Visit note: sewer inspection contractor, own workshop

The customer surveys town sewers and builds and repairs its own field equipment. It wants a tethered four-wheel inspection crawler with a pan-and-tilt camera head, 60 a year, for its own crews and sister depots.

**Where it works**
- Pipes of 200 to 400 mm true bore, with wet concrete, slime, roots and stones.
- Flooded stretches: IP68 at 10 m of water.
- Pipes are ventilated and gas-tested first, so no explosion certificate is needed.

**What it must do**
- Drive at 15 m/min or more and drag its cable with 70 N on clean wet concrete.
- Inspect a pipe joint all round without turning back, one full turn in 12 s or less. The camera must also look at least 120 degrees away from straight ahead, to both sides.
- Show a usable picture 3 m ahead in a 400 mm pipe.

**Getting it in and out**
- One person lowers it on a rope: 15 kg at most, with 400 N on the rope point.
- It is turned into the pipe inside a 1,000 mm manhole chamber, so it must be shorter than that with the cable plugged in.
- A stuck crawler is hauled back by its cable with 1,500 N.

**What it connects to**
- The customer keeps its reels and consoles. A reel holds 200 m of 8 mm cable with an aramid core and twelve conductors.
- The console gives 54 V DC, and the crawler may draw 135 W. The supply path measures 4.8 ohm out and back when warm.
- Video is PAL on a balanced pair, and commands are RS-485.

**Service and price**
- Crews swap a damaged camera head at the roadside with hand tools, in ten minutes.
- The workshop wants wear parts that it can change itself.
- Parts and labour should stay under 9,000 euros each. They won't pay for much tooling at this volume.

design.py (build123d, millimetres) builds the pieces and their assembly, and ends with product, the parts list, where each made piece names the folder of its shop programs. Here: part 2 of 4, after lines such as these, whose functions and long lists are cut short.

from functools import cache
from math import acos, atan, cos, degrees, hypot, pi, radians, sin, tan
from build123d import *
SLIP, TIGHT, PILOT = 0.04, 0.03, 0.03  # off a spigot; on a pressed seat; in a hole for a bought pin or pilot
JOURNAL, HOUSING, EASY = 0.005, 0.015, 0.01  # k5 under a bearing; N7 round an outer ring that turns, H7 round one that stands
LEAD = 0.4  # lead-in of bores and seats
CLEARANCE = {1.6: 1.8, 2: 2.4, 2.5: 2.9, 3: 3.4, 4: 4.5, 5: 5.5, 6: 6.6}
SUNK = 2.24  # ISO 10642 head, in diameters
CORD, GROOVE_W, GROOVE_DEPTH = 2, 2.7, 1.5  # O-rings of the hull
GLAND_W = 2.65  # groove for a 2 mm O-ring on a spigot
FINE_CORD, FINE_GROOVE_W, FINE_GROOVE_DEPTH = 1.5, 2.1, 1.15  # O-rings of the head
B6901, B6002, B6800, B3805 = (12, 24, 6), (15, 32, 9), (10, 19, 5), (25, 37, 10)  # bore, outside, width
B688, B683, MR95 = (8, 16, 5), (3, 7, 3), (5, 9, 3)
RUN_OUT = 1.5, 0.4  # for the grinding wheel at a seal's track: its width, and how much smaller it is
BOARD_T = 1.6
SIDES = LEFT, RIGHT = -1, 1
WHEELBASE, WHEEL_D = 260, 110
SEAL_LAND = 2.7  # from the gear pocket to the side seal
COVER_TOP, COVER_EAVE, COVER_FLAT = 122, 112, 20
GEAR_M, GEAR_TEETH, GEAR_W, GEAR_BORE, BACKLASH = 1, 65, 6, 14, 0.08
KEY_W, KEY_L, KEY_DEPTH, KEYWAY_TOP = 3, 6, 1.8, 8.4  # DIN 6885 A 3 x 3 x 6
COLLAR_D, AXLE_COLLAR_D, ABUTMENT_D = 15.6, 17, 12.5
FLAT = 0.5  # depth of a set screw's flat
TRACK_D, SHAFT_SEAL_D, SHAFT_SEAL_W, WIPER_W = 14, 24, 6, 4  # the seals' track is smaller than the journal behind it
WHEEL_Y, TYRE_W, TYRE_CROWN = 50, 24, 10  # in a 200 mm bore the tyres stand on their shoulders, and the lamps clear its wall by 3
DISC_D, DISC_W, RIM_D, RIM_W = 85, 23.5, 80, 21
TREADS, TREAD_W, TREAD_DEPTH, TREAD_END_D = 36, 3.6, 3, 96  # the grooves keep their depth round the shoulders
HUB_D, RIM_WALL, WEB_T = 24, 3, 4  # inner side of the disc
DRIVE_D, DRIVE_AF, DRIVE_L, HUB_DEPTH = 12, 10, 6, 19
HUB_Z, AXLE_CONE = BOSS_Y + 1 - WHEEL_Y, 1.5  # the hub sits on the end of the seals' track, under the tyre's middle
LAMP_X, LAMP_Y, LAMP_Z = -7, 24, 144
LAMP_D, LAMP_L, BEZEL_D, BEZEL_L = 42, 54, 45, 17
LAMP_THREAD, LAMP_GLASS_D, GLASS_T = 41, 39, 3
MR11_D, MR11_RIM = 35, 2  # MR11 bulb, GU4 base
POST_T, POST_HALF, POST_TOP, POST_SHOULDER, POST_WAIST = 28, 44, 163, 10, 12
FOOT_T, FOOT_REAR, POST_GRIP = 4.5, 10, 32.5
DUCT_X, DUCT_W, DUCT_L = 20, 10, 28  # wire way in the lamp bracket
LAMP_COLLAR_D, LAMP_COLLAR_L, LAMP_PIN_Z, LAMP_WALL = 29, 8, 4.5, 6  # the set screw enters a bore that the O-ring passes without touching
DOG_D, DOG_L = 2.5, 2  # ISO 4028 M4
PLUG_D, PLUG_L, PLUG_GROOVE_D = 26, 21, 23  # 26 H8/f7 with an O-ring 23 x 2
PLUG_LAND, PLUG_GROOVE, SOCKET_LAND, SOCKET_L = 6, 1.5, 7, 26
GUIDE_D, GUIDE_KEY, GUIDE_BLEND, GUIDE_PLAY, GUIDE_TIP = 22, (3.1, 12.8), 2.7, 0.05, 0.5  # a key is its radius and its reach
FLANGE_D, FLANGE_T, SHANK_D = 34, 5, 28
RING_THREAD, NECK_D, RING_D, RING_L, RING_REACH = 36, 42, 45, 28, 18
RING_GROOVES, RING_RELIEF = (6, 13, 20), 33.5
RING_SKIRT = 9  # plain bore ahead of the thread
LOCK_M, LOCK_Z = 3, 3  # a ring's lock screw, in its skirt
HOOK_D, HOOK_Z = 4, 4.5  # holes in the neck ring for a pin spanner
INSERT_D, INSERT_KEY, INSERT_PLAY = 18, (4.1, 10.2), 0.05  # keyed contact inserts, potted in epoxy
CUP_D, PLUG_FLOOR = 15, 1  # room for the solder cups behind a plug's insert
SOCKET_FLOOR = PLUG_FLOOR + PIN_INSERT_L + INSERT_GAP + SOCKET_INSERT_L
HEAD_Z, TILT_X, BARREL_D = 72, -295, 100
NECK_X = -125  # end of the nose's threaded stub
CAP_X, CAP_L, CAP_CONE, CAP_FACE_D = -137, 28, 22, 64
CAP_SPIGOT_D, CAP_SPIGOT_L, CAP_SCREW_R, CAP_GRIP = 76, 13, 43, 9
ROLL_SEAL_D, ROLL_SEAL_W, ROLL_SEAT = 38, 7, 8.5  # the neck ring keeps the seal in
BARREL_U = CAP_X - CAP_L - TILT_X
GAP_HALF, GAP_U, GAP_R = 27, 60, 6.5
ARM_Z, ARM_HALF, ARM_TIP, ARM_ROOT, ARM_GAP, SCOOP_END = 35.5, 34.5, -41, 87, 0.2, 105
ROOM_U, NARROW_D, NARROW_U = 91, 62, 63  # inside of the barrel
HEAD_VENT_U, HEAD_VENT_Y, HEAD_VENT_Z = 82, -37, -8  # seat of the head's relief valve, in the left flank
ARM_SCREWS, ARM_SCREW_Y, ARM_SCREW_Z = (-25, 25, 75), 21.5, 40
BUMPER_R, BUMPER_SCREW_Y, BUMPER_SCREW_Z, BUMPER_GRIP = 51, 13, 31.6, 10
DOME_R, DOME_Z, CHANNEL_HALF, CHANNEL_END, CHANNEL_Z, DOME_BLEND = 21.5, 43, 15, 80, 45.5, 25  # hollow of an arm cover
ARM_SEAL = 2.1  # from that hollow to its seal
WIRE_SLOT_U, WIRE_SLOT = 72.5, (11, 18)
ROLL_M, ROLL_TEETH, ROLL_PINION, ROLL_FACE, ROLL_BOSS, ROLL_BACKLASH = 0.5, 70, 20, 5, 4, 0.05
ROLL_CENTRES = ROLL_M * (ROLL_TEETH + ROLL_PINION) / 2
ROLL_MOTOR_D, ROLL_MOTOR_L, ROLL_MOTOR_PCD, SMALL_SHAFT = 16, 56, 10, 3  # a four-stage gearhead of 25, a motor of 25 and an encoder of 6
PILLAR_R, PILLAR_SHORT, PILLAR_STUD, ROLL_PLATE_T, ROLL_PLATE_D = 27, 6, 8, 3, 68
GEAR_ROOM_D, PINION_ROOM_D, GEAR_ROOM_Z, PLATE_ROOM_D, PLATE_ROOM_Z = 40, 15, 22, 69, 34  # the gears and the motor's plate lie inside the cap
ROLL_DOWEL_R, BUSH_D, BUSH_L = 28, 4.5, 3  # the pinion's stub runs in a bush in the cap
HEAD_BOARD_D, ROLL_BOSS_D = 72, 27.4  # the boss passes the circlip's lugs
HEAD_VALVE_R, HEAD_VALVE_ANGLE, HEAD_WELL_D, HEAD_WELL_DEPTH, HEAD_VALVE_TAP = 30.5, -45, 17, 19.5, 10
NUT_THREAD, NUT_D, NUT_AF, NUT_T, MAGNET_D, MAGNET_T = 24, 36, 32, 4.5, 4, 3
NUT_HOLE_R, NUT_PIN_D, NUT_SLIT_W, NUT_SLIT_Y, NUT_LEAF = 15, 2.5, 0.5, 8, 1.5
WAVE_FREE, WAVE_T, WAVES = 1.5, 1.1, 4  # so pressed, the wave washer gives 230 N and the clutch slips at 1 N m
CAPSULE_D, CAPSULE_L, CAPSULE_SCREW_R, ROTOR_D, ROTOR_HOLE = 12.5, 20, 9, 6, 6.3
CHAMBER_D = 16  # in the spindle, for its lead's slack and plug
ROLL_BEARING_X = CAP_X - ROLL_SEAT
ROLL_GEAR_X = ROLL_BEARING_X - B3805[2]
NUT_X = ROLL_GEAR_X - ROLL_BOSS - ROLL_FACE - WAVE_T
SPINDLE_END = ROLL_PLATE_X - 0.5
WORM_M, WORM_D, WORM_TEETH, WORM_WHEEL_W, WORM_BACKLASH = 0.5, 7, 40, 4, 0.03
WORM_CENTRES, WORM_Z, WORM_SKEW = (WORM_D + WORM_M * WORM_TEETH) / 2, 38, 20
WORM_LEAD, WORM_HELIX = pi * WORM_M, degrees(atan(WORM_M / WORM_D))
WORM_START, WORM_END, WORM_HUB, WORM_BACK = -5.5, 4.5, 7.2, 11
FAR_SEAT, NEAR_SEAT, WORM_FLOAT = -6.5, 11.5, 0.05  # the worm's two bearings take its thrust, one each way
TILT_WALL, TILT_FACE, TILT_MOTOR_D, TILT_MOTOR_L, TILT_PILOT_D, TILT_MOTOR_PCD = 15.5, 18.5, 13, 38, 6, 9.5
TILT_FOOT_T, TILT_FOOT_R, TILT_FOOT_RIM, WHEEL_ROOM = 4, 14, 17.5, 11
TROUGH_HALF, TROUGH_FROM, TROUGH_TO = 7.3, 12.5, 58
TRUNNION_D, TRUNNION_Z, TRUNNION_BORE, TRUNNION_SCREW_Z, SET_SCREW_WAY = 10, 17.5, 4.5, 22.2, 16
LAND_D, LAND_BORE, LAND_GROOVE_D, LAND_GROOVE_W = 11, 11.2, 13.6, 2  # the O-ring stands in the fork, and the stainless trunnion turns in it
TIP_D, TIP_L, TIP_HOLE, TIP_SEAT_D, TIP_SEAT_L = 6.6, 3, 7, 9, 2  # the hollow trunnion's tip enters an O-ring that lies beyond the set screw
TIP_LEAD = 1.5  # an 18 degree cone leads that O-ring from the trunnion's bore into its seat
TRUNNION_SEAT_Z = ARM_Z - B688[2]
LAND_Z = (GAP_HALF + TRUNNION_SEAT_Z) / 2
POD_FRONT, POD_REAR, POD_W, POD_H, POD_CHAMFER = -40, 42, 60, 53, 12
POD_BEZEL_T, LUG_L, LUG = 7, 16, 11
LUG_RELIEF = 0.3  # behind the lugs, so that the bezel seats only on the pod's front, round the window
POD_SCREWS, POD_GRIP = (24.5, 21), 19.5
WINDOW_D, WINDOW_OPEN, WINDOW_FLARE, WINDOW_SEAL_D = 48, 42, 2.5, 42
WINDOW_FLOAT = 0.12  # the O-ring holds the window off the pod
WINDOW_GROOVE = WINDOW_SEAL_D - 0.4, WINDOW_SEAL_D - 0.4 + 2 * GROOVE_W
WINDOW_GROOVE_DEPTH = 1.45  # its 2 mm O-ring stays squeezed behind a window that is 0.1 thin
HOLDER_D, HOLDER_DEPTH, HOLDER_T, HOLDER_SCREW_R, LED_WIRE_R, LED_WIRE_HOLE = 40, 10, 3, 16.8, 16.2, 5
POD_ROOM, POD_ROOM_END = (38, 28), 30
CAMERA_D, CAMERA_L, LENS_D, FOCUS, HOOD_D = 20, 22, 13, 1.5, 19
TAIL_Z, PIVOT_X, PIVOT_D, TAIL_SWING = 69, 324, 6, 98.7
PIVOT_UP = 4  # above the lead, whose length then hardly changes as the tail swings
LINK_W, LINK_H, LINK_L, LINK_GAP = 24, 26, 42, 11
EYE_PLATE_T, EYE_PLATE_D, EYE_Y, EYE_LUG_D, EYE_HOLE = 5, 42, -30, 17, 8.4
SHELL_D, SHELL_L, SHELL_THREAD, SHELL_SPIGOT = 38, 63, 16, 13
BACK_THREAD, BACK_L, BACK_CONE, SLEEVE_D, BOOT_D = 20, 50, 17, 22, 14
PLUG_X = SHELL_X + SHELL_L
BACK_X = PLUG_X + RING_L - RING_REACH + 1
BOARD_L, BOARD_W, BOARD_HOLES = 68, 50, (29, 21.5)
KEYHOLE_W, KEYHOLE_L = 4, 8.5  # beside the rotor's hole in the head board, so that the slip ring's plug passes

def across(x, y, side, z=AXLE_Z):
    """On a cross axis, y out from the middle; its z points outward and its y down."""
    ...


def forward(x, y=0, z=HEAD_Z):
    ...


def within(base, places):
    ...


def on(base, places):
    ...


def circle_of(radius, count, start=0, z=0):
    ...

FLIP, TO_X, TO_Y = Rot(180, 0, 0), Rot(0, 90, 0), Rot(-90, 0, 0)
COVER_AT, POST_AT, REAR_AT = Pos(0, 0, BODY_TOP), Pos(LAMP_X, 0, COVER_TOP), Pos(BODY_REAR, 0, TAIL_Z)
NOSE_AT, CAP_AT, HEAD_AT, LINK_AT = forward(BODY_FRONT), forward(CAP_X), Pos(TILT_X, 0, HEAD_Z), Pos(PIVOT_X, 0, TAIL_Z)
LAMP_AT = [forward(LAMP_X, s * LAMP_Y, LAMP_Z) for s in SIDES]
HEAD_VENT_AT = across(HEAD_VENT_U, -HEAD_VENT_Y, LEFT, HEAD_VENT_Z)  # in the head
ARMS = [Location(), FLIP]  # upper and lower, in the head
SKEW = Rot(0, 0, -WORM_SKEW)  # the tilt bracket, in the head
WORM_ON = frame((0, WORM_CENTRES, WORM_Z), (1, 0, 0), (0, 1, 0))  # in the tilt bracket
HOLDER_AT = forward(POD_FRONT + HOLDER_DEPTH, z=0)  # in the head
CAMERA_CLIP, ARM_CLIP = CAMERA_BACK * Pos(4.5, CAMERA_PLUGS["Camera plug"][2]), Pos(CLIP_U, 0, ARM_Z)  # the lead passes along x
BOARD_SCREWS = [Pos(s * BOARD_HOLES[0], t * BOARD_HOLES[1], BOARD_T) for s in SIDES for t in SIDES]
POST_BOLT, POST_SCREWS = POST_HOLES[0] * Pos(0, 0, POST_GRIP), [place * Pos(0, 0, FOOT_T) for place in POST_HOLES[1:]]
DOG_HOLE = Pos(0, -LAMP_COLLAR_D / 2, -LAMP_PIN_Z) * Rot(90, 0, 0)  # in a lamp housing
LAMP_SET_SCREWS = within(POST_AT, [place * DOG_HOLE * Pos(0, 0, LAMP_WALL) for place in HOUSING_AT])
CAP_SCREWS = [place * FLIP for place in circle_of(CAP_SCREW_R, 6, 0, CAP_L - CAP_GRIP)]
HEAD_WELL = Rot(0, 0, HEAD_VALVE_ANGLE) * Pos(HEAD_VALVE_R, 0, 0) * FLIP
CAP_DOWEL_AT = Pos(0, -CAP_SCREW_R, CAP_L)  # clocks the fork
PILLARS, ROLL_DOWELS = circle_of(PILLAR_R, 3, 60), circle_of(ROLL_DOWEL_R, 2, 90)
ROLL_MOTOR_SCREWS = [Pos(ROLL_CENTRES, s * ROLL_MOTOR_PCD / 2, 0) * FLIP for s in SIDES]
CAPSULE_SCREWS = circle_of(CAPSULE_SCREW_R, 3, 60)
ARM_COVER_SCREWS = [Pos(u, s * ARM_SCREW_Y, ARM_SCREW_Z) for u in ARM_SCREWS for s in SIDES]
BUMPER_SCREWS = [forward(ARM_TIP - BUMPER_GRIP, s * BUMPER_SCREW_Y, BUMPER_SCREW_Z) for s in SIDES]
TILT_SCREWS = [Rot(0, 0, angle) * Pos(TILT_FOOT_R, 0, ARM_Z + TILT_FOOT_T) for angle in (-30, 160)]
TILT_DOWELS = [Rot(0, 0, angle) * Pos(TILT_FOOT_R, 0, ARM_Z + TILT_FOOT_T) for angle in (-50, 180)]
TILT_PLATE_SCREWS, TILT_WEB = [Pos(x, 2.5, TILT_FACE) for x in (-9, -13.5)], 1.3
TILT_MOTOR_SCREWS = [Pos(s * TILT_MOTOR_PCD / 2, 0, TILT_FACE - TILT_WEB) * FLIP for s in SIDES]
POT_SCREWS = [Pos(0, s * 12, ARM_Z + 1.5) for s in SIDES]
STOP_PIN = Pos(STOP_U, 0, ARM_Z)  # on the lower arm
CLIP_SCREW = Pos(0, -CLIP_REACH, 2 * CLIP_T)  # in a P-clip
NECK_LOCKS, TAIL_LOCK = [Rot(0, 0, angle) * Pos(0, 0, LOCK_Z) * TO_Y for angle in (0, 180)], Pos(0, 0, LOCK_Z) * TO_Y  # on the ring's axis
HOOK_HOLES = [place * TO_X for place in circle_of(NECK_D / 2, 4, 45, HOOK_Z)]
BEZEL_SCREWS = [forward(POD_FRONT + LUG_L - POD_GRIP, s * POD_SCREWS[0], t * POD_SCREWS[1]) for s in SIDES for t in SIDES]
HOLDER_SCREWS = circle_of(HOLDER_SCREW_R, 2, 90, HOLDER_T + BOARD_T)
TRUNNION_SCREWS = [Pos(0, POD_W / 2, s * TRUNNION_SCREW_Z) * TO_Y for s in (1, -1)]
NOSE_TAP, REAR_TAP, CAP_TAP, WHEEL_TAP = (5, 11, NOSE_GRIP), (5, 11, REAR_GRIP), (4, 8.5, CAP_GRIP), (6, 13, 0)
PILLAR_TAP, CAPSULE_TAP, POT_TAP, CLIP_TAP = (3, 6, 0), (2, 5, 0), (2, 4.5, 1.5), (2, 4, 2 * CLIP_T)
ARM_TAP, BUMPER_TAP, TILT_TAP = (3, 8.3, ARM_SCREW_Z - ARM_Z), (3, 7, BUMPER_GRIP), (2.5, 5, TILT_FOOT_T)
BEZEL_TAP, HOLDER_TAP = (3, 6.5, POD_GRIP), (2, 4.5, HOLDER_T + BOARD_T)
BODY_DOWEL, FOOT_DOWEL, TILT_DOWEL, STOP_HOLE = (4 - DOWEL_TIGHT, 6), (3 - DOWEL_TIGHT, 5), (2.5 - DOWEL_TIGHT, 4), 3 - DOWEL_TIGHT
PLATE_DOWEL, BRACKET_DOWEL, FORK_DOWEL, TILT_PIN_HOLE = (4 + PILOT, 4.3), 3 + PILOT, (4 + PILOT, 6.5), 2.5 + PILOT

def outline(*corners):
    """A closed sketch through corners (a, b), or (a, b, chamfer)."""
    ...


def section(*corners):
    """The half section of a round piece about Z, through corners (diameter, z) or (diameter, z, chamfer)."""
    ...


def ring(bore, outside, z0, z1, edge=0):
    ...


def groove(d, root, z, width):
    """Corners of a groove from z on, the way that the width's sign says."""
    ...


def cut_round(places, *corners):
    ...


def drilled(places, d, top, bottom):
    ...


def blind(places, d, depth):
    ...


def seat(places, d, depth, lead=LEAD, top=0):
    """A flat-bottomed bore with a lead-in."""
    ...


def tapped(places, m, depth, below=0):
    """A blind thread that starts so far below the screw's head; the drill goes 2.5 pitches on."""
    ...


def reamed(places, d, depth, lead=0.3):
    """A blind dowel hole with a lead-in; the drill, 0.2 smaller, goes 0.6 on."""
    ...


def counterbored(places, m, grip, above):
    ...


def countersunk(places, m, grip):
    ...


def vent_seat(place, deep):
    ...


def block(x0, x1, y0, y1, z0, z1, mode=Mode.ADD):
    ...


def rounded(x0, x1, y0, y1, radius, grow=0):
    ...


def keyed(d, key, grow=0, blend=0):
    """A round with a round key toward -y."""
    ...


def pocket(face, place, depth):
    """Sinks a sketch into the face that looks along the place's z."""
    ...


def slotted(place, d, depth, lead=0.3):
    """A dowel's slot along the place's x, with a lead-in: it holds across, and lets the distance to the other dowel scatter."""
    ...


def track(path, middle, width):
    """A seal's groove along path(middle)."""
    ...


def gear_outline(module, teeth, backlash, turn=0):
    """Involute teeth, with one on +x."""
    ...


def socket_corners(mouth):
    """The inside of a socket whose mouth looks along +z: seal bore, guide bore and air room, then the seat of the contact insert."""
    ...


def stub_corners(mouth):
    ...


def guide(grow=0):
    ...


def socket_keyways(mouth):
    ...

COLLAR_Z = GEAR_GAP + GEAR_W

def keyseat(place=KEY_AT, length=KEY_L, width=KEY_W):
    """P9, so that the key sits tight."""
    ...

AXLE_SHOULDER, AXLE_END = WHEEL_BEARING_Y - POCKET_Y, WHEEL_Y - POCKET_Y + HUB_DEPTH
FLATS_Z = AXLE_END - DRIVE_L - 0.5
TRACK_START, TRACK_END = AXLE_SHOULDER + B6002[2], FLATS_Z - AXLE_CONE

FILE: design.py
def axle_section(stock=0):
    """The seals' track is hardened and ground; a cone leads their lips onto it, clear of the flats."""
    inner, outer, track_d = B6901[0] + JOURNAL, B6002[0] + JOURNAL, TRACK_D - SLIP + 2 * stock
    cone = TRACK_END - 2 * stock * AXLE_CONE / (TRACK_D - DRIVE_D)
    return section((0, -B6901[2]), (inner, -B6901[2], LEAD), (inner, 0), (GEAR_BORE + TIGHT, 0, 0.3), (GEAR_BORE + TIGHT, COLLAR_Z), (AXLE_COLLAR_D, COLLAR_Z), (AXLE_COLLAR_D, AXLE_SHOULDER), (outer, AXLE_SHOULDER),
                   (outer, TRACK_START, 0.3), *groove(track_d, TRACK_D - RUN_OUT[1], TRACK_START, RUN_OUT[0])[1:], (track_d, cone), (DRIVE_D, FLATS_Z),
                   (DRIVE_D, AXLE_END, LEAD), (0, AXLE_END))


def make_axle():
    with BuildPart() as axle:
        revolve(axle_section())
        extrude(keyseat(), KEY_W, mode=Mode.SUBTRACT)
        for side in SIDES:
            block(side * DRIVE_AF / 2, side * 8, -8, 8, FLATS_Z, AXLE_END, Mode.SUBTRACT)
        tapped([Pos(0, 0, AXLE_END)], *WHEEL_TAP)
    return axle.part


# ================================================================ wheels
def disc_section():
    sink = SUNK * 6
    return section((CLEARANCE[6], 0), (RIM_D, 0, 0.6), (RIM_D, RIM_W), (DISC_D, RIM_W), (DISC_D, DISC_W, 0.5), (sink, DISC_W),
                   (CLEARANCE[6], DISC_W - (sink - CLEARANCE[6]) / 2))


def drive_slot():
    return rounded(-DRIVE_AF / 2 - 0.03, DRIVE_AF / 2 + 0.03, -DRIVE_D / 2 - 0.1, DRIVE_D / 2 + 0.1, 2.7)


HUB_FACE, HUB_SEAT_L = Pos(0, 0, HUB_Z) * FLIP, HUB_DEPTH - DRIVE_L - HUB_Z


def make_wheel_disc():
    with BuildPart() as disc:
        revolve(disc_section())
        revolve(ring(HUB_D, RIM_D - 2 * RIM_WALL, 0, DISC_W - WEB_T), mode=Mode.SUBTRACT)
        drilled([Location()], HUB_D, HUB_Z, 0)
        seat([HUB_FACE], TRACK_D, HUB_SEAT_L)
        extrude(drive_slot(), HUB_DEPTH, mode=Mode.SUBTRACT)
    return disc.part


def tread_groove():
    """Its floor follows the crown and both shoulders, on which the tyre stands in a pipe."""
    end, over = TREAD_END_D / 2, TREAD_DEPTH
    with BuildPart(mode=Mode.PRIVATE) as rib:
        with BuildSketch(Plane.XZ):
            add(outline((end, -over), (WHEEL_D / 2 + over, -over), (WHEEL_D / 2 + over, TYRE_W + over), (end, TYRE_W + over)))
            add(rounded(0, WHEEL_D / 2, 0, TYRE_W, TYRE_CROWN, -TREAD_DEPTH), mode=Mode.SUBTRACT)
        extrude(amount=TREAD_W / 2, both=True)
        fillet([edge for face in rib.faces().filter_by(Plane.XZ) for edge in face.edges()], 1)
    return rib.part


def make_tyre():
    bond, rib = 0.1, tread_groove()
    with BuildPart() as tyre:
        revolve(section((RIM_D + bond, 0), (WHEEL_D, 0), (WHEEL_D, TYRE_W), (DISC_D + bond, TYRE_W), (DISC_D + bond, RIM_W), (RIM_D + bond, RIM_W)))
        fillet([e for e in tyre.edges().filter_by(GeomType.CIRCLE) if e.radius > WHEEL_D / 2 - 1], TYRE_CROWN)
        with PolarLocations(0, TREADS, start_angle=180 / TREADS):
            add(rib, mode=Mode.SUBTRACT)
    return tyre.part


# ================================================================ lamps
LAMP_SPIGOT_L, LAMP_GROOVE, LAMP_NECK, LAMP_FLOOR = 14, 9.6, LAMP_L - 13, 6


def duct(grow=0):
    return rounded(DUCT_X - DUCT_W / 2, DUCT_X + DUCT_W / 2, -DUCT_L / 2, DUCT_L / 2, 4.5, grow)


def post_outline():
    half = [(COVER_FLAT, 0), (POST_HALF, POST_WAIST), (POST_HALF, POST_TOP - COVER_TOP, POST_SHOULDER)]
    return outline(*half, *((-y, *rest) for y, *rest in half[::-1]))


def make_lamp_bracket():
    lamps = within(POST_AT, LAMP_AT)
    with BuildPart() as post:
        extrude(Plane.YZ * post_outline(), POST_T)
        block(POST_T, POST_T + FOOT_REAR, -COVER_FLAT, COVER_FLAT, 0, FOOT_T)
        seat(lamps, LAMP_COLLAR_D, LAMP_COLLAR_L)
        seat(lamps, PLUG_D, POST_T - 3 - LAMP_COLLAR_L, 0.7, -LAMP_COLLAR_L)
        extrude(duct(), LAMP_Z - COVER_TOP + 4, mode=Mode.SUBTRACT)
        extrude(track(duct, SEAL_LAND, GROOVE_W), GROOVE_DEPTH, mode=Mode.SUBTRACT)
        drilled(POST_SCREWS, CLEARANCE[4], 0, -FOOT_T)
        counterbored([POST_BOLT], 4, POST_GRIP, POST_TOP - COVER_TOP - POST_GRIP)
        drilled(LAMP_SET_SCREWS, 4, 1, -LAMP_WALL - 1)
    return post.part


def lamp_housing_section():
    spigot, collar, step, neck = PLUG_D - SLIP, LAMP_COLLAR_D - 0.1, 0.3 - LAMP_COLLAR_L, LAMP_NECK
    return section((18, -LAMP_SPIGOT_L, LEAD), (spigot, -LAMP_SPIGOT_L, 0.6), *groove(spigot, PLUG_GROOVE_D, -LAMP_GROOVE - GLAND_W, GLAND_W), (spigot, step), (collar, step, 0.3), (collar, 0), (LAMP_D, 0, 2), (LAMP_D, neck),
                   (LAMP_THREAD - 1.6, neck), (LAMP_THREAD - 1.6, neck + 2.65), (LAMP_THREAD, neck + 2.65), (LAMP_THREAD, LAMP_L, 0.7), (MR11_D + 0.3, LAMP_L), (MR11_D + 0.3, LAMP_L - MR11_RIM),
                   (MR11_D - 2, LAMP_L - MR11_RIM), (MR11_D - 2, LAMP_FLOOR), (18, LAMP_FLOOR))


def make_lamp_housing():
    """The set screw's dog stands in its collar, and holds it against the gas and against turning."""
    with BuildPart() as housing:
        revolve(lamp_housing_section())
        blind([DOG_HOLE], DOG_D + 0.1, DOG_L)
    return housing.part


LAMP_GASKET_T = 0.8  # 1 mm silicone; the bezel is turned a fifth of a turn past touch
BEZEL_LIP = 2.5
BEZEL_Z = LAMP_L + LAMP_GASKET_T + GLASS_T + BEZEL_LIP - BEZEL_L


def lamp_bezel_section():
    lip = BEZEL_L - BEZEL_LIP
    return section((LAMP_THREAD, 0), (BEZEL_D, 0, 0.5), (BEZEL_D, BEZEL_L, 1.2), (MR11_D - 1, BEZEL_L, 1), (MR11_D - 1, lip), (LAMP_GLASS_D + 0.3, lip), (LAMP_GLASS_D + 0.3, lip - 2),
                   (LAMP_THREAD + 0.3, lip - 2), (LAMP_THREAD + 0.3, lip - 4.5), (LAMP_THREAD, lip - 4.5))


def make_lamp_bezel():
    with BuildPart() as bezel:
        revolve(lamp_bezel_section())
    return bezel.part


# ================================================================ neck and roll axis
def plug_corners(bore, stock=0):
    """A plug that points to -z, as turned, from the floor of its insert's seat round to its flange."""
    d = PLUG_D - SLIP + 2 * stock
    return ((bore, -PLUG_FLOOR), (INSERT_D, -PLUG_FLOOR), (INSERT_D, -PLUG_L, 0.3), (d, -PLUG_L), *groove(d, PLUG_GROOVE_D, -PLUG_GROOVE - GLAND_W, GLAND_W), (d, 0),
            (FLANGE_D, 0, 0.3), (FLANGE_D, FLANGE_T, 0.3))


def plug_keys():
    """Mills the plug's tip down to its keyed guide, and notches the seat of its insert."""
    with BuildPart(mode=Mode.PRIVATE) as tip:
        extrude(Pos(0, 0, -PLUG_L) * guide(), PLUG_L - PLUG_LAND)
        chamfer(tip.edges().group_by(Axis.Z)[0], GUIDE_TIP)
    add(Solid.make_cylinder(PLUG_D, PLUG_L - PLUG_LAND, Plane.XY.offset(-PLUG_L)) - tip.part, mode=Mode.SUBTRACT)
    pocket(keyed(INSERT_D, INSERT_KEY), Pos(0, 0, -PLUG_FLOOR), PLUG_L)


SPINDLE_L, SPINDLE_NECK, SPINDLE_BORE = NECK_X - SPINDLE_END, NECK_X - NUT_X - WAVE_T - 2.5, CAPSULE_D + 0.25
SPINDLE_SHOULDER, SPINDLE_CONE, CHAMBER_END = NECK_X - ROLL_BEARING_X, 1.5, SPINDLE_L - CAPSULE_L


def spindle_section(stock=0):
    """The seal's track is hardened, and ground together with the plug's land; a cone leads the lips onto it."""
    shoulder, clutch, end = SPINDLE_SHOULDER, SPINDLE_NECK, SPINDLE_L
    journal, bore, track_d = B3805[0] + JOURNAL, SPINDLE_BORE, SHANK_D + 2 * stock
    return section((bore, CHAMBER_END + 1), (CHAMBER_D, CHAMBER_END), *plug_corners(CHAMBER_D, stock), *groove(track_d, SHANK_D - RUN_OUT[1], FLANGE_T, RUN_OUT[0])[1:], (track_d, shoulder - SPINDLE_CONE * (1 + 2 * stock)), (SHANK_D - 1, shoulder),
                   (journal, shoulder), (journal, clutch, LEAD), (NUT_THREAD - 1.6, clutch), (NUT_THREAD - 1.6, clutch + 2), (NUT_THREAD, clutch + 2), (NUT_THREAD, end, 0.7), (bore, end, 0.3))


def make_spindle():
    with BuildPart() as spindle:
        revolve(spindle_section())
        plug_keys()
        tapped(on(Pos(0, 0, SPINDLE_L), CAPSULE_SCREWS), *CAPSULE_TAP)
    return spindle.part


def ring_section(outside, grooves):
    """Knurled, to be run on by hand; the plug's key keeps all torque off it. Its thread can't start until that key is in."""
    lip, free = RING_REACH + FLANGE_T, RING_THREAD + 0.5
    grips = [corner for z in grooves for corner in groove(outside, outside - 2, z, 2)]
    return section((free, 0, LEAD), (outside, 0, 1), *grips, (outside, RING_L, 1.5), (SHANK_D + 0.4, RING_L, 0.3), (SHANK_D + 0.4, lip), (free, lip),
                   (free, lip - 6), (RING_THREAD, lip - 6), (RING_THREAD, RING_SKIRT), (free, RING_SKIRT))


def neck_ring_section():
    return ring_section(NECK_D, ())


def make_neck_ring():
    """A pin spanner draws it to 25 N m, whose 3.4 kN keep the flange shut under 7 times the head's weight; two set screws then lock it."""
    with BuildPart() as neck:
        revolve(neck_ring_section())
        drilled(HOOK_HOLES, HOOK_D, 0, (RING_RELIEF - NECK_D) / 2)
        drilled(NECK_LOCKS, LOCK_M, NECK_D / 2, 0)
    return neck.part


def coupling_ring_section():
    return ring_section(RING_D, RING_GROOVES)


def make_coupling_ring():
    with BuildPart() as coupling:
        revolve(coupling_ring_section())
        drilled([TAIL_LOCK], LOCK_M, RING_D / 2, 0)
    return coupling.part


CAP_GROOVE, CLIP_Z = CAP_L + 2.8, CAP_X - ROLL_GEAR_X
PLATE_SEAT, BUSH_AT = Pos(0, 0, PLATE_ROOM_Z), Pos(ROLL_CENTRES, 0, GEAR_ROOM_Z)


def cap_section():
    spigot, bore, end = CAP_SPIGOT_D - 0.12, B3805[1] - HOUSING, CAP_L + CAP_SPIGOT_L
    return section((ROLL_SEAL_D, 0, 0.6), (CAP_FACE_D, 0), (BARREL_D, CAP_CONE), (BARREL_D, CAP_L, LEAD), (spigot, CAP_L), *groove(spigot, CAP_SPIGOT_D - 3, CAP_GROOVE, GLAND_W), (spigot, end, 0.6),
                   (PLATE_ROOM_D, end, LEAD), (PLATE_ROOM_D, PLATE_ROOM_Z), (GEAR_ROOM_D, PLATE_ROOM_Z), (GEAR_ROOM_D, GEAR_ROOM_Z), (bore, GEAR_ROOM_Z, LEAD), *groove(bore, 39, CLIP_Z + 1.6, -1.6),  # DIN 472, 37
                   (bore, ROLL_SEAT), (33, ROLL_SEAT), (33, ROLL_SEAL_W), (ROLL_SEAL_D, ROLL_SEAL_W))


def make_barrel_cap():
    with BuildPart() as cap:
        revolve(cap_section())
        counterbored(CAP_SCREWS, 4, CAP_GRIP, CAP_L - CAP_GRIP)
        drilled([BUSH_AT], PINION_ROOM_D, PLATE_ROOM_Z - GEAR_ROOM_Z, 0)
        tapped(on(PLATE_SEAT, PILLARS), *PILLAR_TAP)
        reamed(on(PLATE_SEAT, ROLL_DOWELS), *FOOT_DOWEL)
        reamed([BUSH_AT], BUSH_D, BUSH_L)
        seat([CAP_DOWEL_AT], BODY_DOWEL[0], CAP_L, 0.3)
        drilled([HEAD_WELL], HEAD_WELL_D, 0, -HEAD_WELL_DEPTH)
        drilled([HEAD_WELL], 8, 0, -HEAD_WELL_DEPTH - HEAD_VALVE_TAP)  # M8 x 1 for the head's fill valve
        drilled([HEAD_WELL], 7, 0, -PLATE_ROOM_Z)
    return cap.part


def roll_gear_blank(tip=ROLL_M * (ROLL_TEETH + 2)):
    bore, top = B3805[0] + 0.05, ROLL_BOSS + ROLL_FACE
    return section((bore, 0, 0.3), (ROLL_BOSS_D, 0, 0.3), (ROLL_BOSS_D, ROLL_BOSS), (tip, ROLL_BOSS), (tip, top), (bore, top, 0.3))


def make_roll_gear():
    """Stands still with the spindle, gripped by the wave washer: the roll's slip clutch."""
    with BuildPart() as gear:
        extrude(gear_outline(ROLL_M, ROLL_TEETH, ROLL_BACKLASH), ROLL_BOSS + ROLL_FACE)
        revolve(roll_gear_blank(40), mode=Mode.INTERSECT)
    return gear.part

PINION_L, PINION_HUB_D, PINION_SET, PINION_FLOOR, STUB_L = 9.3, 8, 7, 1.5, 3.3


def roll_pinion_blank(tip=ROLL_M * (ROLL_PINION + 2)):
    stub = SMALL_SHAFT - SLIP
    return section((0, -STUB_L), (stub, -STUB_L, 0.3), (stub, 0), (tip, 0), (tip, ROLL_FACE), (PINION_HUB_D, ROLL_FACE), (PINION_HUB_D, PINION_L, 0.3), (SMALL_SHAFT, PINION_L, 0.3),
                   (SMALL_SHAFT, PINION_FLOOR), (0, PINION_FLOOR))


def make_roll_pinion():
    with BuildPart() as pinion:
        extrude(gear_outline(ROLL_M, ROLL_PINION, ROLL_BACKLASH), PINION_L, both=True)
        revolve(roll_pinion_blank(14), mode=Mode.INTERSECT)
        drilled([Pos(0, 0, PINION_SET) * TO_X], 3, PINION_HUB_D / 2, 0)
    return pinion.part


MAGNET_AT, NUT_LOCK = (Pos(0, s * NUT_HOLE_R, NUT_T) for s in SIDES)
NUT_PINS, NUT_SLIT_Z = circle_of(NUT_HOLE_R, 2, 20, NUT_T), NUT_T - NUT_LEAF - NUT_SLIT_W


def ring_nut_section():
    return section((NUT_THREAD, 0), (NUT_D, 0, LEAD), (NUT_D, NUT_T, LEAD), (NUT_THREAD, NUT_T))


def make_ring_nut():
    """A face spanner sets the roll's clutch with it; a screw then draws the slit together, which locks the thread. A flat lets the pinion pass."""
    with BuildPart() as nut:
        revolve(ring_nut_section())
        block(-NUT_AF / 2, NUT_AF / 2, -NUT_D, NUT_D, 0, NUT_T, Mode.INTERSECT)
        drilled([MAGNET_AT], MAGNET_D + 0.05, 0, -MAGNET_T)
        blind(NUT_PINS, NUT_PIN_D, NUT_PIN_D)
        countersunk([NUT_LOCK], 2, NUT_LEAF)
        drilled([NUT_LOCK], 2, 0, -NUT_T)
        block(-NUT_D, NUT_D, NUT_SLIT_Y, NUT_D, NUT_SLIT_Z, NUT_T - NUT_LEAF, Mode.SUBTRACT)
    return nut.part


ROLL_PLATE_HOLE, ROLL_PILOT_D = 25, 6
GAS_HOLE, GAS_AT = 3, Rot(0, 0, HEAD_VALVE_ANGLE) * Pos(HEAD_VALVE_R - 1.5, 0)  # over the fill port
ROLL_DOWEL_HOLE, ROLL_DOWEL_SLOT = (place * FLIP for place in ROLL_DOWELS)


def make_roll_plate():
    """Two dowels from the cap, one in a hole and one in a slot, put the motor in line with the pinion's bush."""
    with BuildPart() as plate:
        extrude(Face(Wire.make_circle(ROLL_PLATE_D / 2)), ROLL_PLATE_T)
        drilled([Location()], ROLL_PLATE_HOLE, ROLL_PLATE_T, 0)
        drilled(PILLARS, CLEARANCE[3], ROLL_PLATE_T, 0)
        seat([ROLL_DOWEL_HOLE], BRACKET_DOWEL, ROLL_PLATE_T, 0.3)
        slotted(ROLL_DOWEL_SLOT, BRACKET_DOWEL, ROLL_PLATE_T)
        drilled([Pos(ROLL_CENTRES, 0, 0)], ROLL_PILOT_D + PILOT, ROLL_PLATE_T, 0)
        drilled(ROLL_MOTOR_SCREWS, CLEARANCE[2], 0, -ROLL_PLATE_T)
        drilled([GAS_AT], GAS_HOLE, ROLL_PLATE_T, 0)
    return plate.part


# ================================================================ fork and tilt axis
def arm_room(grow=0):
    with BuildSketch() as sketch:
        Circle(DOME_R + grow)
        add(rounded(-10, CHANNEL_END, -CHANNEL_HALF, CHANNEL_HALF, 6.5, grow) & Pos(50, 0) * Face.make_rect(100, 100))
        fillet([v for v in sketch.vertices() if 5 < v.X < 20 and abs(v.Y) > 1], DOME_BLEND - grow)
    return sketch.sketch.face()


def arm_channel():
    return rounded(-11, CHANNEL_END, -CHANNEL_HALF, CHANNEL_HALF, 6.5)


def fork_section():
    """About Z, which is the head's u."""
    return section((0, ARM_TIP), (BARREL_D, ARM_TIP), (BARREL_D, BARREL_U, LEAD), (CAP_SPIGOT_D, BARREL_U, 0.8), (CAP_SPIGOT_D, ROOM_U), (NARROW_D, ROOM_U, LEAD), (NARROW_D, NARROW_U), (0, NARROW_U))


def scoop(side):
    """What is cut from the barrel's side, seen from above."""
    far = BARREL_D / 2 + 5
    end = GAP_U + (SCOOP_END - GAP_U) * (far - ARM_HALF) / (BARREL_D / 2 - ARM_HALF)
    return outline((ARM_TIP - 5, side * ARM_HALF), (GAP_U, side * ARM_HALF), (end, side * far), (ARM_TIP - 5, side * far))


# The tilt bracket is drawn about the tilt axis, with the worm along x.
CHEEK_END, CHEEK_HALF, CHEEK_TOP, CHEEK_BOTTOM = FAR_SEAT - B683[2] - 1, 5.7, WORM_Z + 4.6, WORM_Z - 5.7
SPINE_IN, SPINE_OUT, WALL_TOP, WALL_IN = WORM_CENTRES + 4.6, WORM_CENTRES + 6.2, WORM_Z + 5.8, -2.5


def cheeks(grow=0):
    """What holds the worm's bearings, seen from above."""
    inside, end = WORM_CENTRES - CHEEK_HALF - grow, CHEEK_END - grow
    return outline((end, inside), (TILT_WALL + 2 * grow, inside), (TILT_WALL + 2 * grow, SPINE_OUT + 0.4 * grow), (FAR_SEAT, SPINE_OUT + 0.4 * grow), (end, SPINE_IN))


def troughs():
    """The beds of the tilt motor and the tilt bracket in the upper arm, each with its floor."""
    with BuildSketch(mode=Mode.PRIVATE) as bed:
        add(cheeks(1))
        Circle(B688[1] / 2 + 1.4, mode=Mode.SUBTRACT)
        fillet(bed.vertices(), 2.7)
    motor = Pos(0, WORM_CENTRES) * rounded(TROUGH_FROM, TROUGH_TO, -TROUGH_HALF, TROUGH_HALF, 2.7)
    return [(SKEW * motor, WORM_Z - TILT_MOTOR_D / 2 - 0.3), (SKEW * bed.sketch.face(), CHEEK_BOTTOM - 0.3)]


def wire_slot():
    return rounded(WIRE_SLOT_U - WIRE_SLOT[0] / 2, WIRE_SLOT_U + WIRE_SLOT[0] / 2, -WIRE_SLOT[1] / 2, WIRE_SLOT[1] / 2, 3)


def fork_gap():
    return Plane.XZ * rounded(ARM_TIP - 20, GAP_U, -GAP_HALF, GAP_HALF, GAP_R)


def make_fork():
    with BuildPart() as fork:
        revolve(TO_X * fork_section(), Axis.X)
        for side in SIDES:
            extrude(scoop(side), BARREL_D, both=True, mode=Mode.SUBTRACT)
        extrude(fork_gap(), BARREL_D, both=True, mode=Mode.SUBTRACT)
        for arm in ARMS:
            face = arm * Pos(0, 0, ARM_Z)
            extrude(face * outline((ARM_TIP, -50), (ARM_ROOT, -50), (ARM_ROOT, 50), (ARM_TIP, 50)), 20, mode=Mode.SUBTRACT)
            pocket(track(arm_room, ARM_SEAL, FINE_GROOVE_W), face, FINE_GROOVE_DEPTH)
            pocket(wire_slot(), face, 8)
            seat([face], B688[1] + EASY, B688[2], 0.3)
            cut_round([arm], (LAND_BORE, ARM_Z), *groove(LAND_BORE, LAND_GROOVE_D, LAND_Z + LAND_GROOVE_W / 2, -LAND_GROOVE_W), (LAND_BORE, GAP_HALF))
            drilled(on(arm, ARM_COVER_SCREWS[:4]), 3, 0, GAP_HALF - ARM_SCREW_Z)
            tapped(on(arm, ARM_COVER_SCREWS[4:]), *ARM_TAP)
            tapped(on(arm, BUMPER_SCREWS), *BUMPER_TAP)
        for bed, floor in troughs():
            pocket(bed, Pos(0, 0, ARM_Z), ARM_Z - floor)
        tapped(on(SKEW, TILT_SCREWS), *TILT_TAP)
        reamed(on(SKEW * Pos(0, 0, -TILT_FOOT_T), TILT_DOWELS), *TILT_DOWEL)
        tapped(on(FLIP, POT_SCREWS), *POT_TAP)
        tapped([FLIP * ARM_CLIP * CLIP_SCREW], *CLIP_TAP)
        drilled([FLIP * STOP_PIN], STOP_HOLE, 0, GAP_HALF - ARM_Z)
        tapped(within(HEAD_AT, on(CAP_AT, CAP_SCREWS)), *CAP_TAP)
        reamed(within(HEAD_AT, [CAP_AT * CAP_DOWEL_AT * FLIP]), *FORK_DOWEL)
        vent_seat(HEAD_VENT_AT, BARREL_D / 2 + HEAD_VENT_Y)
    return fork.part


def make_arm_cover():
    """Its origin is the head's, on the tilt axis."""
    with BuildPart() as cover:
        revolve(TO_X * ring(0, BARREL_D, ARM_TIP, ARM_ROOT - ARM_GAP), Axis.X)
        block(ARM_TIP, ARM_ROOT, -ARM_HALF, ARM_HALF, ARM_Z, BARREL_D, Mode.INTERSECT)
        pocket(arm_room(), Pos(0, 0, DOME_Z), DOME_Z)
        pocket(arm_channel(), Pos(0, 0, CHANNEL_Z), CHANNEL_Z)
        counterbored(ARM_COVER_SCREWS, 3, ARM_SCREW_Z - ARM_Z, BARREL_D / 2 - ARM_SCREW_Z)
    return cover.part


BUMPER_AT = forward(ARM_TIP, z=0) * Rot(0, 0, 180)  # in the head
BUMPER_SINK = (BUMPER_R**2 - (BARREL_D / 2) ** 2) ** 0.5  # its ball meets the barrel at the arm's tip


def make_bumper():
    with BuildPart() as bumper:
        with Locations((0, 0, -BUMPER_SINK)):
            Sphere(BUMPER_R, rotation=(0, 0, -90))
        block(-ARM_HALF, ARM_HALF, GAP_HALF, BARREL_D, 0, BUMPER_R, Mode.INTERSECT)
        counterbored(within(BUMPER_AT, BUMPER_SCREWS), 3, BUMPER_GRIP, BUMPER_R)
    return bumper.part


def tilt_plan():
    """The cheeks, and a foot that reaches round each side of the worm wheel."""
    open_side = [(0, 0), *((60 * cos(radians(angle)), 60 * sin(radians(angle))) for angle in (192, 245, 298))]
    with BuildSketch(mode=Mode.PRIVATE) as window:
        add(outline((FAR_SEAT, 0), (WHEEL_ROOM, 0), (WHEEL_ROOM, SPINE_IN), (FAR_SEAT, SPINE_IN)))
        fillet(window.vertices().group_by(Axis.Y)[-1], 1.6)
    with BuildSketch(mode=Mode.PRIVATE) as plan:
        Circle(TILT_FOOT_RIM)
        add([outline(*open_side), outline((TILT_WALL, -20), (20, -20), (20, 20), (TILT_WALL, 20))], mode=Mode.SUBTRACT)
        add(cheeks())
        Circle(WHEEL_ROOM, mode=Mode.SUBTRACT)
        add(window.sketch, mode=Mode.SUBTRACT)
    return plan.sketch.face()


def tilt_wall():
    """It stands higher than the rest, round the near bearing and the motor plate's screws."""
    outside = WORM_CENTRES + CHEEK_HALF - 0.2
    return outline((WHEEL_ROOM, WALL_IN), (TILT_WALL, WALL_IN), (TILT_WALL, outside), (WHEEL_ROOM, outside))


def make_tilt_bracket():
    """Carries the worm in two ball bearings; two dowels fix its distance from the wheel."""
    with BuildPart() as bracket:
        extrude(Pos(0, 0, ARM_Z) * tilt_plan(), TILT_FOOT_T)
        extrude(Pos(0, 0, CHEEK_BOTTOM) * (tilt_plan() & cheeks()), CHEEK_TOP - CHEEK_BOTTOM)
        extrude(Pos(0, 0, ARM_Z) * tilt_wall(), WALL_TOP - ARM_Z)
        seat([WORM_ON], MR95[1] + EASY, TILT_WALL - WORM_HUB, 0.3, TILT_WALL)
        cut_round([WORM_ON], (B683[1] + EASY, 0), (B683[1] + EASY, FAR_SEAT - B683[2]), (5.6, FAR_SEAT - B683[2]), (5.6, FAR_SEAT - B683[2] - 0.3))
        drilled(on(WORM_ON, TILT_PLATE_SCREWS), 2, 0, WHEEL_ROOM - TILT_FACE)
        drilled(TILT_SCREWS, CLEARANCE[2.5], 0, -TILT_FOOT_T)
        drilled(TILT_DOWELS, TILT_PIN_HOLE, 0, -TILT_FOOT_T)
    return bracket.part


PLATE_SPIGOT_Z, PLATE_HOLLOW_D, TILT_SINK_D = NEAR_SEAT + MR95[2] + WORM_FLOAT, 7.6, 3.3


def tilt_plate_outline():
    return outline((7, -6, 2), (7, 6, 2), (WALL_IN - WORM_CENTRES, 6, 1), (WALL_IN - WORM_CENTRES, -0.5), (-8, -0.5), (-4.5, -6))


def make_tilt_plate():
    """Its origin is the middle of the worm. Its spigot centres the motor and backs the near bearing's outer ring."""
    with BuildPart() as plate:
        extrude(Pos(0, 0, TILT_WALL) * tilt_plate_outline(), TILT_FACE - TILT_WALL)
        revolve(ring(0, MR95[1] - 0.02, PLATE_SPIGOT_Z, TILT_WALL))
        cut_round([Location()], (TILT_PILOT_D + PILOT, TILT_FACE), (TILT_PILOT_D + PILOT, TILT_FACE - TILT_WEB), (PLATE_HOLLOW_D, TILT_FACE - TILT_WEB), (PLATE_HOLLOW_D, PLATE_SPIGOT_Z))
        cut_round(TILT_MOTOR_SCREWS, (TILT_SINK_D, 3), (TILT_SINK_D, 0), (CLEARANCE[1.6], 0), (CLEARANCE[1.6], -TILT_WEB))
        drilled(TILT_PLATE_SCREWS, CLEARANCE[2], 0, TILT_WALL - TILT_FACE)
    return plate.part


WORM_TIP, WORM_ROOT, WORM_SET, WORM_FLOOR = WORM_D + 2 * WORM_M, WORM_D - 2.4 * WORM_M, 9.1, 6.7
WORM_GAP = WORM_LEAD / 2 + 0.02  # at the pitch line


def worm_blank():
    far, near, start, end = B683[0] + JOURNAL, MR95[0] + JOURNAL, FAR_SEAT - B683[2], NEAR_SEAT + MR95[2]
    return section((0, start), (far, start, 0.2), (far, FAR_SEAT), (B683[0] + 1, FAR_SEAT), (B683[0] + 1, WORM_START), (WORM_TIP, WORM_START), *groove(WORM_TIP, WORM_ROOT - 0.2, WORM_END, WORM_HUB - WORM_END),
                   (WORM_TIP, WORM_BACK, 0.3), (MR95[0] + 1, WORM_BACK), (MR95[0] + 1, NEAR_SEAT), (near, NEAR_SEAT), (near, end, 0.2), (SMALL_SHAFT, end, 0.3), (SMALL_SHAFT, WORM_FLOOR), (0, WORM_FLOOR))


def make_worm():
    """Single start, right hand; a groove crosses -x at z = 0. The gearhead's shaft only turns it, and is clamped in the middle of its end float."""
    half = lambda d: WORM_GAP / 2 + (d - WORM_D) / 2 * tan(radians(20))
    over = WORM_TIP + 0.3
    gap = section((WORM_ROOT, -half(WORM_ROOT)), (over, -half(over)), (over, half(over)), (WORM_ROOT, half(WORM_ROOT)))
    turn = Solid.sweep(gap, Wire([Edge.make_helix(WORM_LEAD, WORM_LEAD, WORM_D / 2)]), is_frenet=True)
    with BuildPart() as worm:
        revolve(worm_blank())
        for k in range(-5, 3):
            add(Pos(0, 0, (k + 0.5) * WORM_LEAD) * turn, mode=Mode.SUBTRACT)
        drilled([Pos(0, 0, WORM_SET) * TO_Y], 2, WORM_TIP / 2, 0)
    return worm.part


WHEEL_BOSS = 0.5


def worm_wheel_blank(tip=WORM_M * (WORM_TEETH + 2)):
    bore, top = B688[0] + 0.03, WORM_WHEEL_W + 2 * WHEEL_BOSS
    return section((bore, 0), (10.4, 0), (10.4, WHEEL_BOSS), (tip, WHEEL_BOSS), (tip, top - WHEEL_BOSS), (13, top - WHEEL_BOSS), (13, top), (bore, top, 0.3))


def make_worm_wheel():
    """Gripped between the bearing and the disc spring: the tilt's slip clutch."""
    # The teeth are hobbed straight across, with no throat, and bed in on the worm
    high = WORM_WHEEL_W + 2 * WHEEL_BOSS
    twist = degrees(high * tan(radians(WORM_HELIX)) / (WORM_M * WORM_TEETH / 2))
    teeth = gear_outline(WORM_M, WORM_TEETH, WORM_BACKLASH).outer_wire()
    with BuildPart() as wheel:
        add(Solid.make_loft([Pos(0, 0, -high / 2) * Rot(0, 0, -twist) * teeth, Pos(0, 0, 1.5 * high) * Rot(0, 0, twist) * teeth], ruled=True))
        revolve(worm_wheel_blank(24), mode=Mode.INTERSECT)
    return wheel.part


LAND_START = LAND_Z - LAND_GROOVE_W / 2


def trunnion_corners():
    """From the pod's face, up a cone to the O-ring's land, and on to the bearing's journal; z counts from the roll axis."""
    step, abutment = TRUNNION_SEAT_Z - 0.3, B688[0] + 2.2
    return ((TRUNNION_D - SLIP, POD_H / 2), (LAND_D, LAND_START), (LAND_D, step), (abutment, step), (abutment, TRUNNION_SEAT_Z), (B688[0] + JOURNAL, TRUNNION_SEAT_Z))


CLUTCH_Z = ARM_Z + WORM_WHEEL_W + 2 * WHEEL_BOSS
TRUNNION_TOP, TRUNNION_SHOULDER, POT_TOP = 45, CLUTCH_Z - 1.9, 40.3


def drive_trunnion_section():
    shoulder = TRUNNION_SHOULDER
    return section((0, TRUNNION_Z), (TRUNNION_D - SLIP, TRUNNION_Z, 0.3), *trunnion_corners(), (B688[0] + JOURNAL, shoulder, 0.3), (4.6, shoulder), (4.6, shoulder + 1.5), (6, shoulder + 1.5), (6, TRUNNION_TOP, 0.6), (0, TRUNNION_TOP))


def hollow_trunnion_section():
    """Its shoulder is tapered to stand clear in the pod's lead-in, and closes the O-ring's seat."""
    journal, tip = B688[0] + JOURNAL, TRUNNION_Z - TIP_L
    return section((TRUNNION_BORE, tip, 0.3), (TIP_D - 0.9, tip), (TIP_D, tip + 1), (TIP_D, TRUNNION_Z), (TIP_SEAT_D - 0.2, TRUNNION_Z), (TRUNNION_D - SLIP, TRUNNION_Z + TIP_LEAD + 0.3),
                   *trunnion_corners(), *groove(journal, 7.6, ARM_Z, 0.9),  # DIN 471, 8
                   (journal, POT_TOP, 0.3), (TRUNNION_BORE, POT_TOP, 0.8))


def trunnion_flat():
    block(-5, 5, TRUNNION_D / 2 - FLAT, 6, TRUNNION_SCREW_Z - 2, TRUNNION_SCREW_Z + 2, Mode.SUBTRACT)


def make_drive_trunnion():
    with BuildPart() as trunnion:
        revolve(drive_trunnion_section())
        trunnion_flat()
    return trunnion.part


def make_hollow_trunnion():
    with BuildPart() as trunnion:
        revolve(hollow_trunnion_section())
        trunnion_flat()
    return trunnion.part


# ================================================================ camera pod
POD_FACE = forward(POD_FRONT, z=0)


def lugs(grow=0):
    """The four corners where the bezel grips the pod, seen from the front."""
    y, z = POD_W / 2 - LUG, POD_H / 2 - LUG
    return [Pos(s * (y + 10), t * (z + 10)) * rounded(-10, 10, -10, 10, 3.3, grow) for s in SIDES for t in SIDES]


def pod_room():
    return rounded(-POD_ROOM[0] / 2, POD_ROOM[0] / 2, -POD_ROOM[1] / 2, POD_ROOM[1] / 2, POD_ROOM[1] / 2 - 0.5)


def pod_outline():
    return outline((POD_FRONT, -POD_W / 2), (POD_REAR, -POD_W / 2, POD_CHAMFER), (POD_REAR, POD_W / 2, POD_CHAMFER), (POD_FRONT, POD_W / 2))


def make_pod():
    with BuildPart() as pod:
        extrude(pod_outline(), POD_H / 2, both=True)
        for lug in lugs(0.1):
            pocket(lug, POD_FACE, LUG_L)
        seat([POD_FACE], HOLDER_D, HOLDER_DEPTH, 0.3)
        pocket(pod_room(), POD_FACE, POD_ROOM_END - POD_FRONT)
        revolve(POD_FACE * ring(*WINDOW_GROOVE, -WINDOW_GROOVE_DEPTH, 0), Axis.X, mode=Mode.SUBTRACT)
        tapped(BEZEL_SCREWS, *BEZEL_TAP)
        tapped(on(HOLDER_AT, HOLDER_SCREWS), *HOLDER_TAP)
        seat([Pos(0, 0, POD_H / 2)], TRUNNION_D, POD_H / 2 - TRUNNION_Z)
        seat([FLIP], TRUNNION_D, POD_H / 2 - TRUNNION_Z - TIP_LEAD, top=POD_H / 2)
        cut_round([FLIP], (TRUNNION_D, TRUNNION_Z + TIP_LEAD), (TIP_SEAT_D, TRUNNION_Z), (TIP_SEAT_D, TRUNNION_Z - TIP_SEAT_L), (TIP_HOLE, TRUNNION_Z - TIP_SEAT_L), (TIP_HOLE, 0))
        blind(TRUNNION_SCREWS, CLEARANCE[3], SET_SCREW_WAY)
        drilled(TRUNNION_SCREWS, 3, 0, -POD_W / 2)
    return pod.part


def make_pod_bezel():
    """Its origin is the middle of the pod's front face."""
    with BuildPart() as bezel:
        for lug in lugs():
            extrude(lug, LUG_RELIEF - LUG_L)
        block(-POD_W / 2, POD_W / 2, -POD_H / 2, POD_H / 2, -LUG_L, 0, Mode.INTERSECT)
        block(-POD_W / 2, POD_W / 2, -POD_H / 2, POD_H / 2, 0, POD_BEZEL_T)
        seat([FLIP], WINDOW_D + 0.2, GLASS_T + WINDOW_FLOAT, 0.3)
        seat([Pos(0, 0, POD_BEZEL_T)], WINDOW_OPEN, POD_BEZEL_T, WINDOW_FLARE)
        counterbored(within(POD_FACE, BEZEL_SCREWS), 3, POD_GRIP, POD_BEZEL_T)
    return bezel.part


SLEEVE_L, HOLDER_SLEEVE_D = 14, 27
CAMERA_SET = Pos(0, 0, -SLEEVE_L / 2) * Rot(0, 0, 180) * TO_X


def holder_section():
    """Sleeve for the camera, flange for the lamp board, and a hood that keeps the lamps' glare off the lens."""
    hood = HOLDER_DEPTH - 0.2
    return section((CAMERA_D + 0.05, -SLEEVE_L, LEAD), (HOLDER_SLEEVE_D, -SLEEVE_L, LEAD), (HOLDER_SLEEVE_D, 0), (HOLDER_D - 0.06, 0, 0.3), (HOLDER_D - 0.06, HOLDER_T, 0.3), (HOOD_D, HOLDER_T),
                   (HOOD_D, hood, 0.3), (16, hood), (16, 0), (CAMERA_D + 0.05, 0))


def make_camera_holder():
    with BuildPart() as holder:
        revolve(holder_section())
        drilled(HOLDER_SCREWS, CLEARANCE[2], 0, -HOLDER_T - BOARD_T)
        drilled([Pos(LED_WIRE_R, 0, 0)], LED_WIRE_HOLE, HOLDER_T, 0)
        drilled([CAMERA_SET], 3, HOLDER_SLEEVE_D / 2, 0)
    return holder.part


# ================================================================ tail
GROMMET_D, GROMMET_L, LEAD_WAY, TETHER_WAY = SHELL_THREAD - 1.5, 6, 9, 12
EAR_R, EAR_L = LINK_H / 2 - PIVOT_UP, 18


def link_gap():
    return rounded(-30, EAR_L, -LINK_GAP / 2, LINK_GAP / 2, 4.5)


def link_outline():
    half = LINK_H / 2
    angle = acos(EAR_R / (half + PIVOT_UP))  # where the chin meets the ear
    with BuildSketch() as sketch:
        with Locations((0, PIVOT_UP)):
            Circle(EAR_R)
        add(outline((0, -half), (LINK_L, -half), (LINK_L, half), (0, half), (-EAR_R * sin(angle), PIVOT_UP - EAR_R * cos(angle))))
    return Plane.XZ * sketch.sketch.face()


def make_tail_link():
    """Its origin lies under the pivot, where the lead passes between its ears."""
    with BuildPart() as link:
        extrude(link_outline(), LINK_W / 2, both=True)
        extrude(link_gap(), LINK_H, both=True, mode=Mode.SUBTRACT)
        seat([across(0, LINK_W / 2, side, PIVOT_UP) for side in SIDES], PIVOT_D + PILOT, LINK_W / 2, 0.3)
        cut_round([Pos(LINK_L, 0, 0) * TO_X], (SHELL_THREAD, 0), (SHELL_THREAD, -SHELL_SPIGOT), (GROMMET_D, -SHELL_SPIGOT), (GROMMET_D, -SHELL_SPIGOT - GROMMET_L), (LEAD_WAY, -SHELL_SPIGOT - GROMMET_L), (LEAD_WAY, -LINK_L))
    return link.part


def eye_plate_outline():
    with BuildSketch() as sketch:
        with BuildLine():
            CenterArc((0, 0), EYE_PLATE_D / 2, 0, 360)
        make_face()
        with Locations((EYE_Y / 2, 0)):
            SlotCenterToCenter(-EYE_Y, EYE_LUG_D)
        fillet([v for v in sketch.vertices() if abs(hypot(v.X, v.Y) - EYE_PLATE_D / 2) < 0.01 and v.X < -10], 4)
    return sketch.sketch.face()


def make_eye_plate():
    with BuildPart() as plate:
        extrude(eye_plate_outline(), EYE_PLATE_T)
        drilled([Location()], SHELL_THREAD + 0.3, EYE_PLATE_T, 0)
        drilled([Pos(EYE_Y, 0, 0)], EYE_HOLE, EYE_PLATE_T, 0)
    return plate.part


SHELL_BODY, SHELL_AF, SHELL_FLATS = SHELL_L - RING_REACH - 1, 34, (10, 34)


def socket_shell_section():
    tip, floor = -EYE_PLATE_T - SHELL_SPIGOT, SHELL_L - SOCKET_FLOOR
    return section((7, tip, 0.5), (13.5, tip, 0.3), (13.5, tip + 2), (SHELL_THREAD, tip + 2, 1), *groove(SHELL_THREAD, 13.7, -3.15, 3.15)[:3], (SHELL_D, 0, 0.6), (SHELL_D, SHELL_BODY, 0.6),
                   (RING_THREAD, SHELL_BODY), *stub_corners(SHELL_L), *socket_corners(SHELL_L), (16, floor), (16, 4), (7, 4))


def make_socket_shell():
    with BuildPart() as shell:
        revolve(socket_shell_section())
        for side in SIDES:
            block(side * SHELL_AF / 2, side * SHELL_D, -SHELL_D, SHELL_D, *SHELL_FLATS, Mode.SUBTRACT)
        socket_keyways(SHELL_L)
    return shell.part


PLUG_SHOULDER = BACK_X - PLUG_X
PLUG_END, POT_STEP = PLUG_SHOULDER + 12, PLUG_SHOULDER - 2


def plug_shell_section():
    """The tether's aramid core is potted ahead of its step."""
    return section(*plug_corners(CUP_D), (SHANK_D, FLANGE_T), (SHANK_D, PLUG_SHOULDER, LEAD), *groove(BACK_THREAD, 17.7, PLUG_SHOULDER, 2.65)[1:], (BACK_THREAD, PLUG_END, 1),
                   (TETHER_WAY, PLUG_END, 0.5), (TETHER_WAY, POT_STEP + 0.9), (CUP_D, POT_STEP))


def make_plug_shell():
    with BuildPart() as shell:
        revolve(plug_shell_section())
        plug_keys()
    return shell.part


BOOT_DEPTH, BEAD_AT, BEAD_D, BEAD_W = 18, 10, 15.6, 2.5  # a bead of the boot snaps into a groove
BACK_WAY, BACK_FLOOR, BACK_TAP = 11, 16.5, 13


def back_shell_section():
    return section((BACK_THREAD, 0), (SHELL_D + 2, 0, 0.6), (SHELL_D + 2, 5), (30, BACK_CONE), (SLEEVE_D, BACK_CONE + 2), (SLEEVE_D, BACK_L, 1.5), (BOOT_D, BACK_L, LEAD),
                   *groove(BOOT_D, BEAD_D, BACK_L - BEAD_AT, -BEAD_W), (BOOT_D, BACK_L - BOOT_DEPTH), (BACK_WAY, BACK_L - BOOT_DEPTH),
                   (BACK_WAY, BACK_FLOOR), (BACK_THREAD - 1.5, BACK_FLOOR), (BACK_THREAD - 1.5, BACK_TAP), (BACK_THREAD, BACK_TAP))


def make_back_shell():
    with BuildPart() as shell:
        revolve(back_shell_section())
    return shell.part


# ================================================================ boards
def make_hull_board():
    """Supply board and driver board have one outline."""
    with BuildPart() as board:
        extrude(rounded(-BOARD_L / 2, BOARD_L / 2, -BOARD_W / 2, BOARD_W / 2, 2), BOARD_T)
        drilled(BOARD_SCREWS, 3.2, 0, -BOARD_T)
    return board.part


def make_supply_board():
    return make_hull_board()


def make_driver_board():
    return make_hull_board()


def rotor_hole(grow=0):
    with BuildSketch() as sketch:
        Circle(ROTOR_HOLE / 2 + grow)
        with Locations((0, (KEYHOLE_W / 2 - KEYHOLE_L) / 2)):
            SlotCenterToCenter(KEYHOLE_L - KEYHOLE_W / 2, KEYHOLE_W + 2 * grow, rotation=90)
    return sketch.sketch.face()


def make_head_board():
    with BuildPart() as board:
        extrude(Face(Wire.make_circle(HEAD_BOARD_D / 2)), BOARD_T)
        drilled([Pos(ROLL_CENTRES, 0, 0)], ROLL_MOTOR_D + 2, BOARD_T, 0)
        extrude(rotor_hole(), BOARD_T, mode=Mode.SUBTRACT)
        drilled(PILLARS, 3.2, BOARD_T, 0)
    return board.part


def make_lamp_board():
    with BuildPart() as board:
        revolve(ring(HOOD_D + 0.6, HOLDER_D - 0.6, 0, BOARD_T))
        drilled(HOLDER_SCREWS, 2.2, 0, -10)
    return board.part
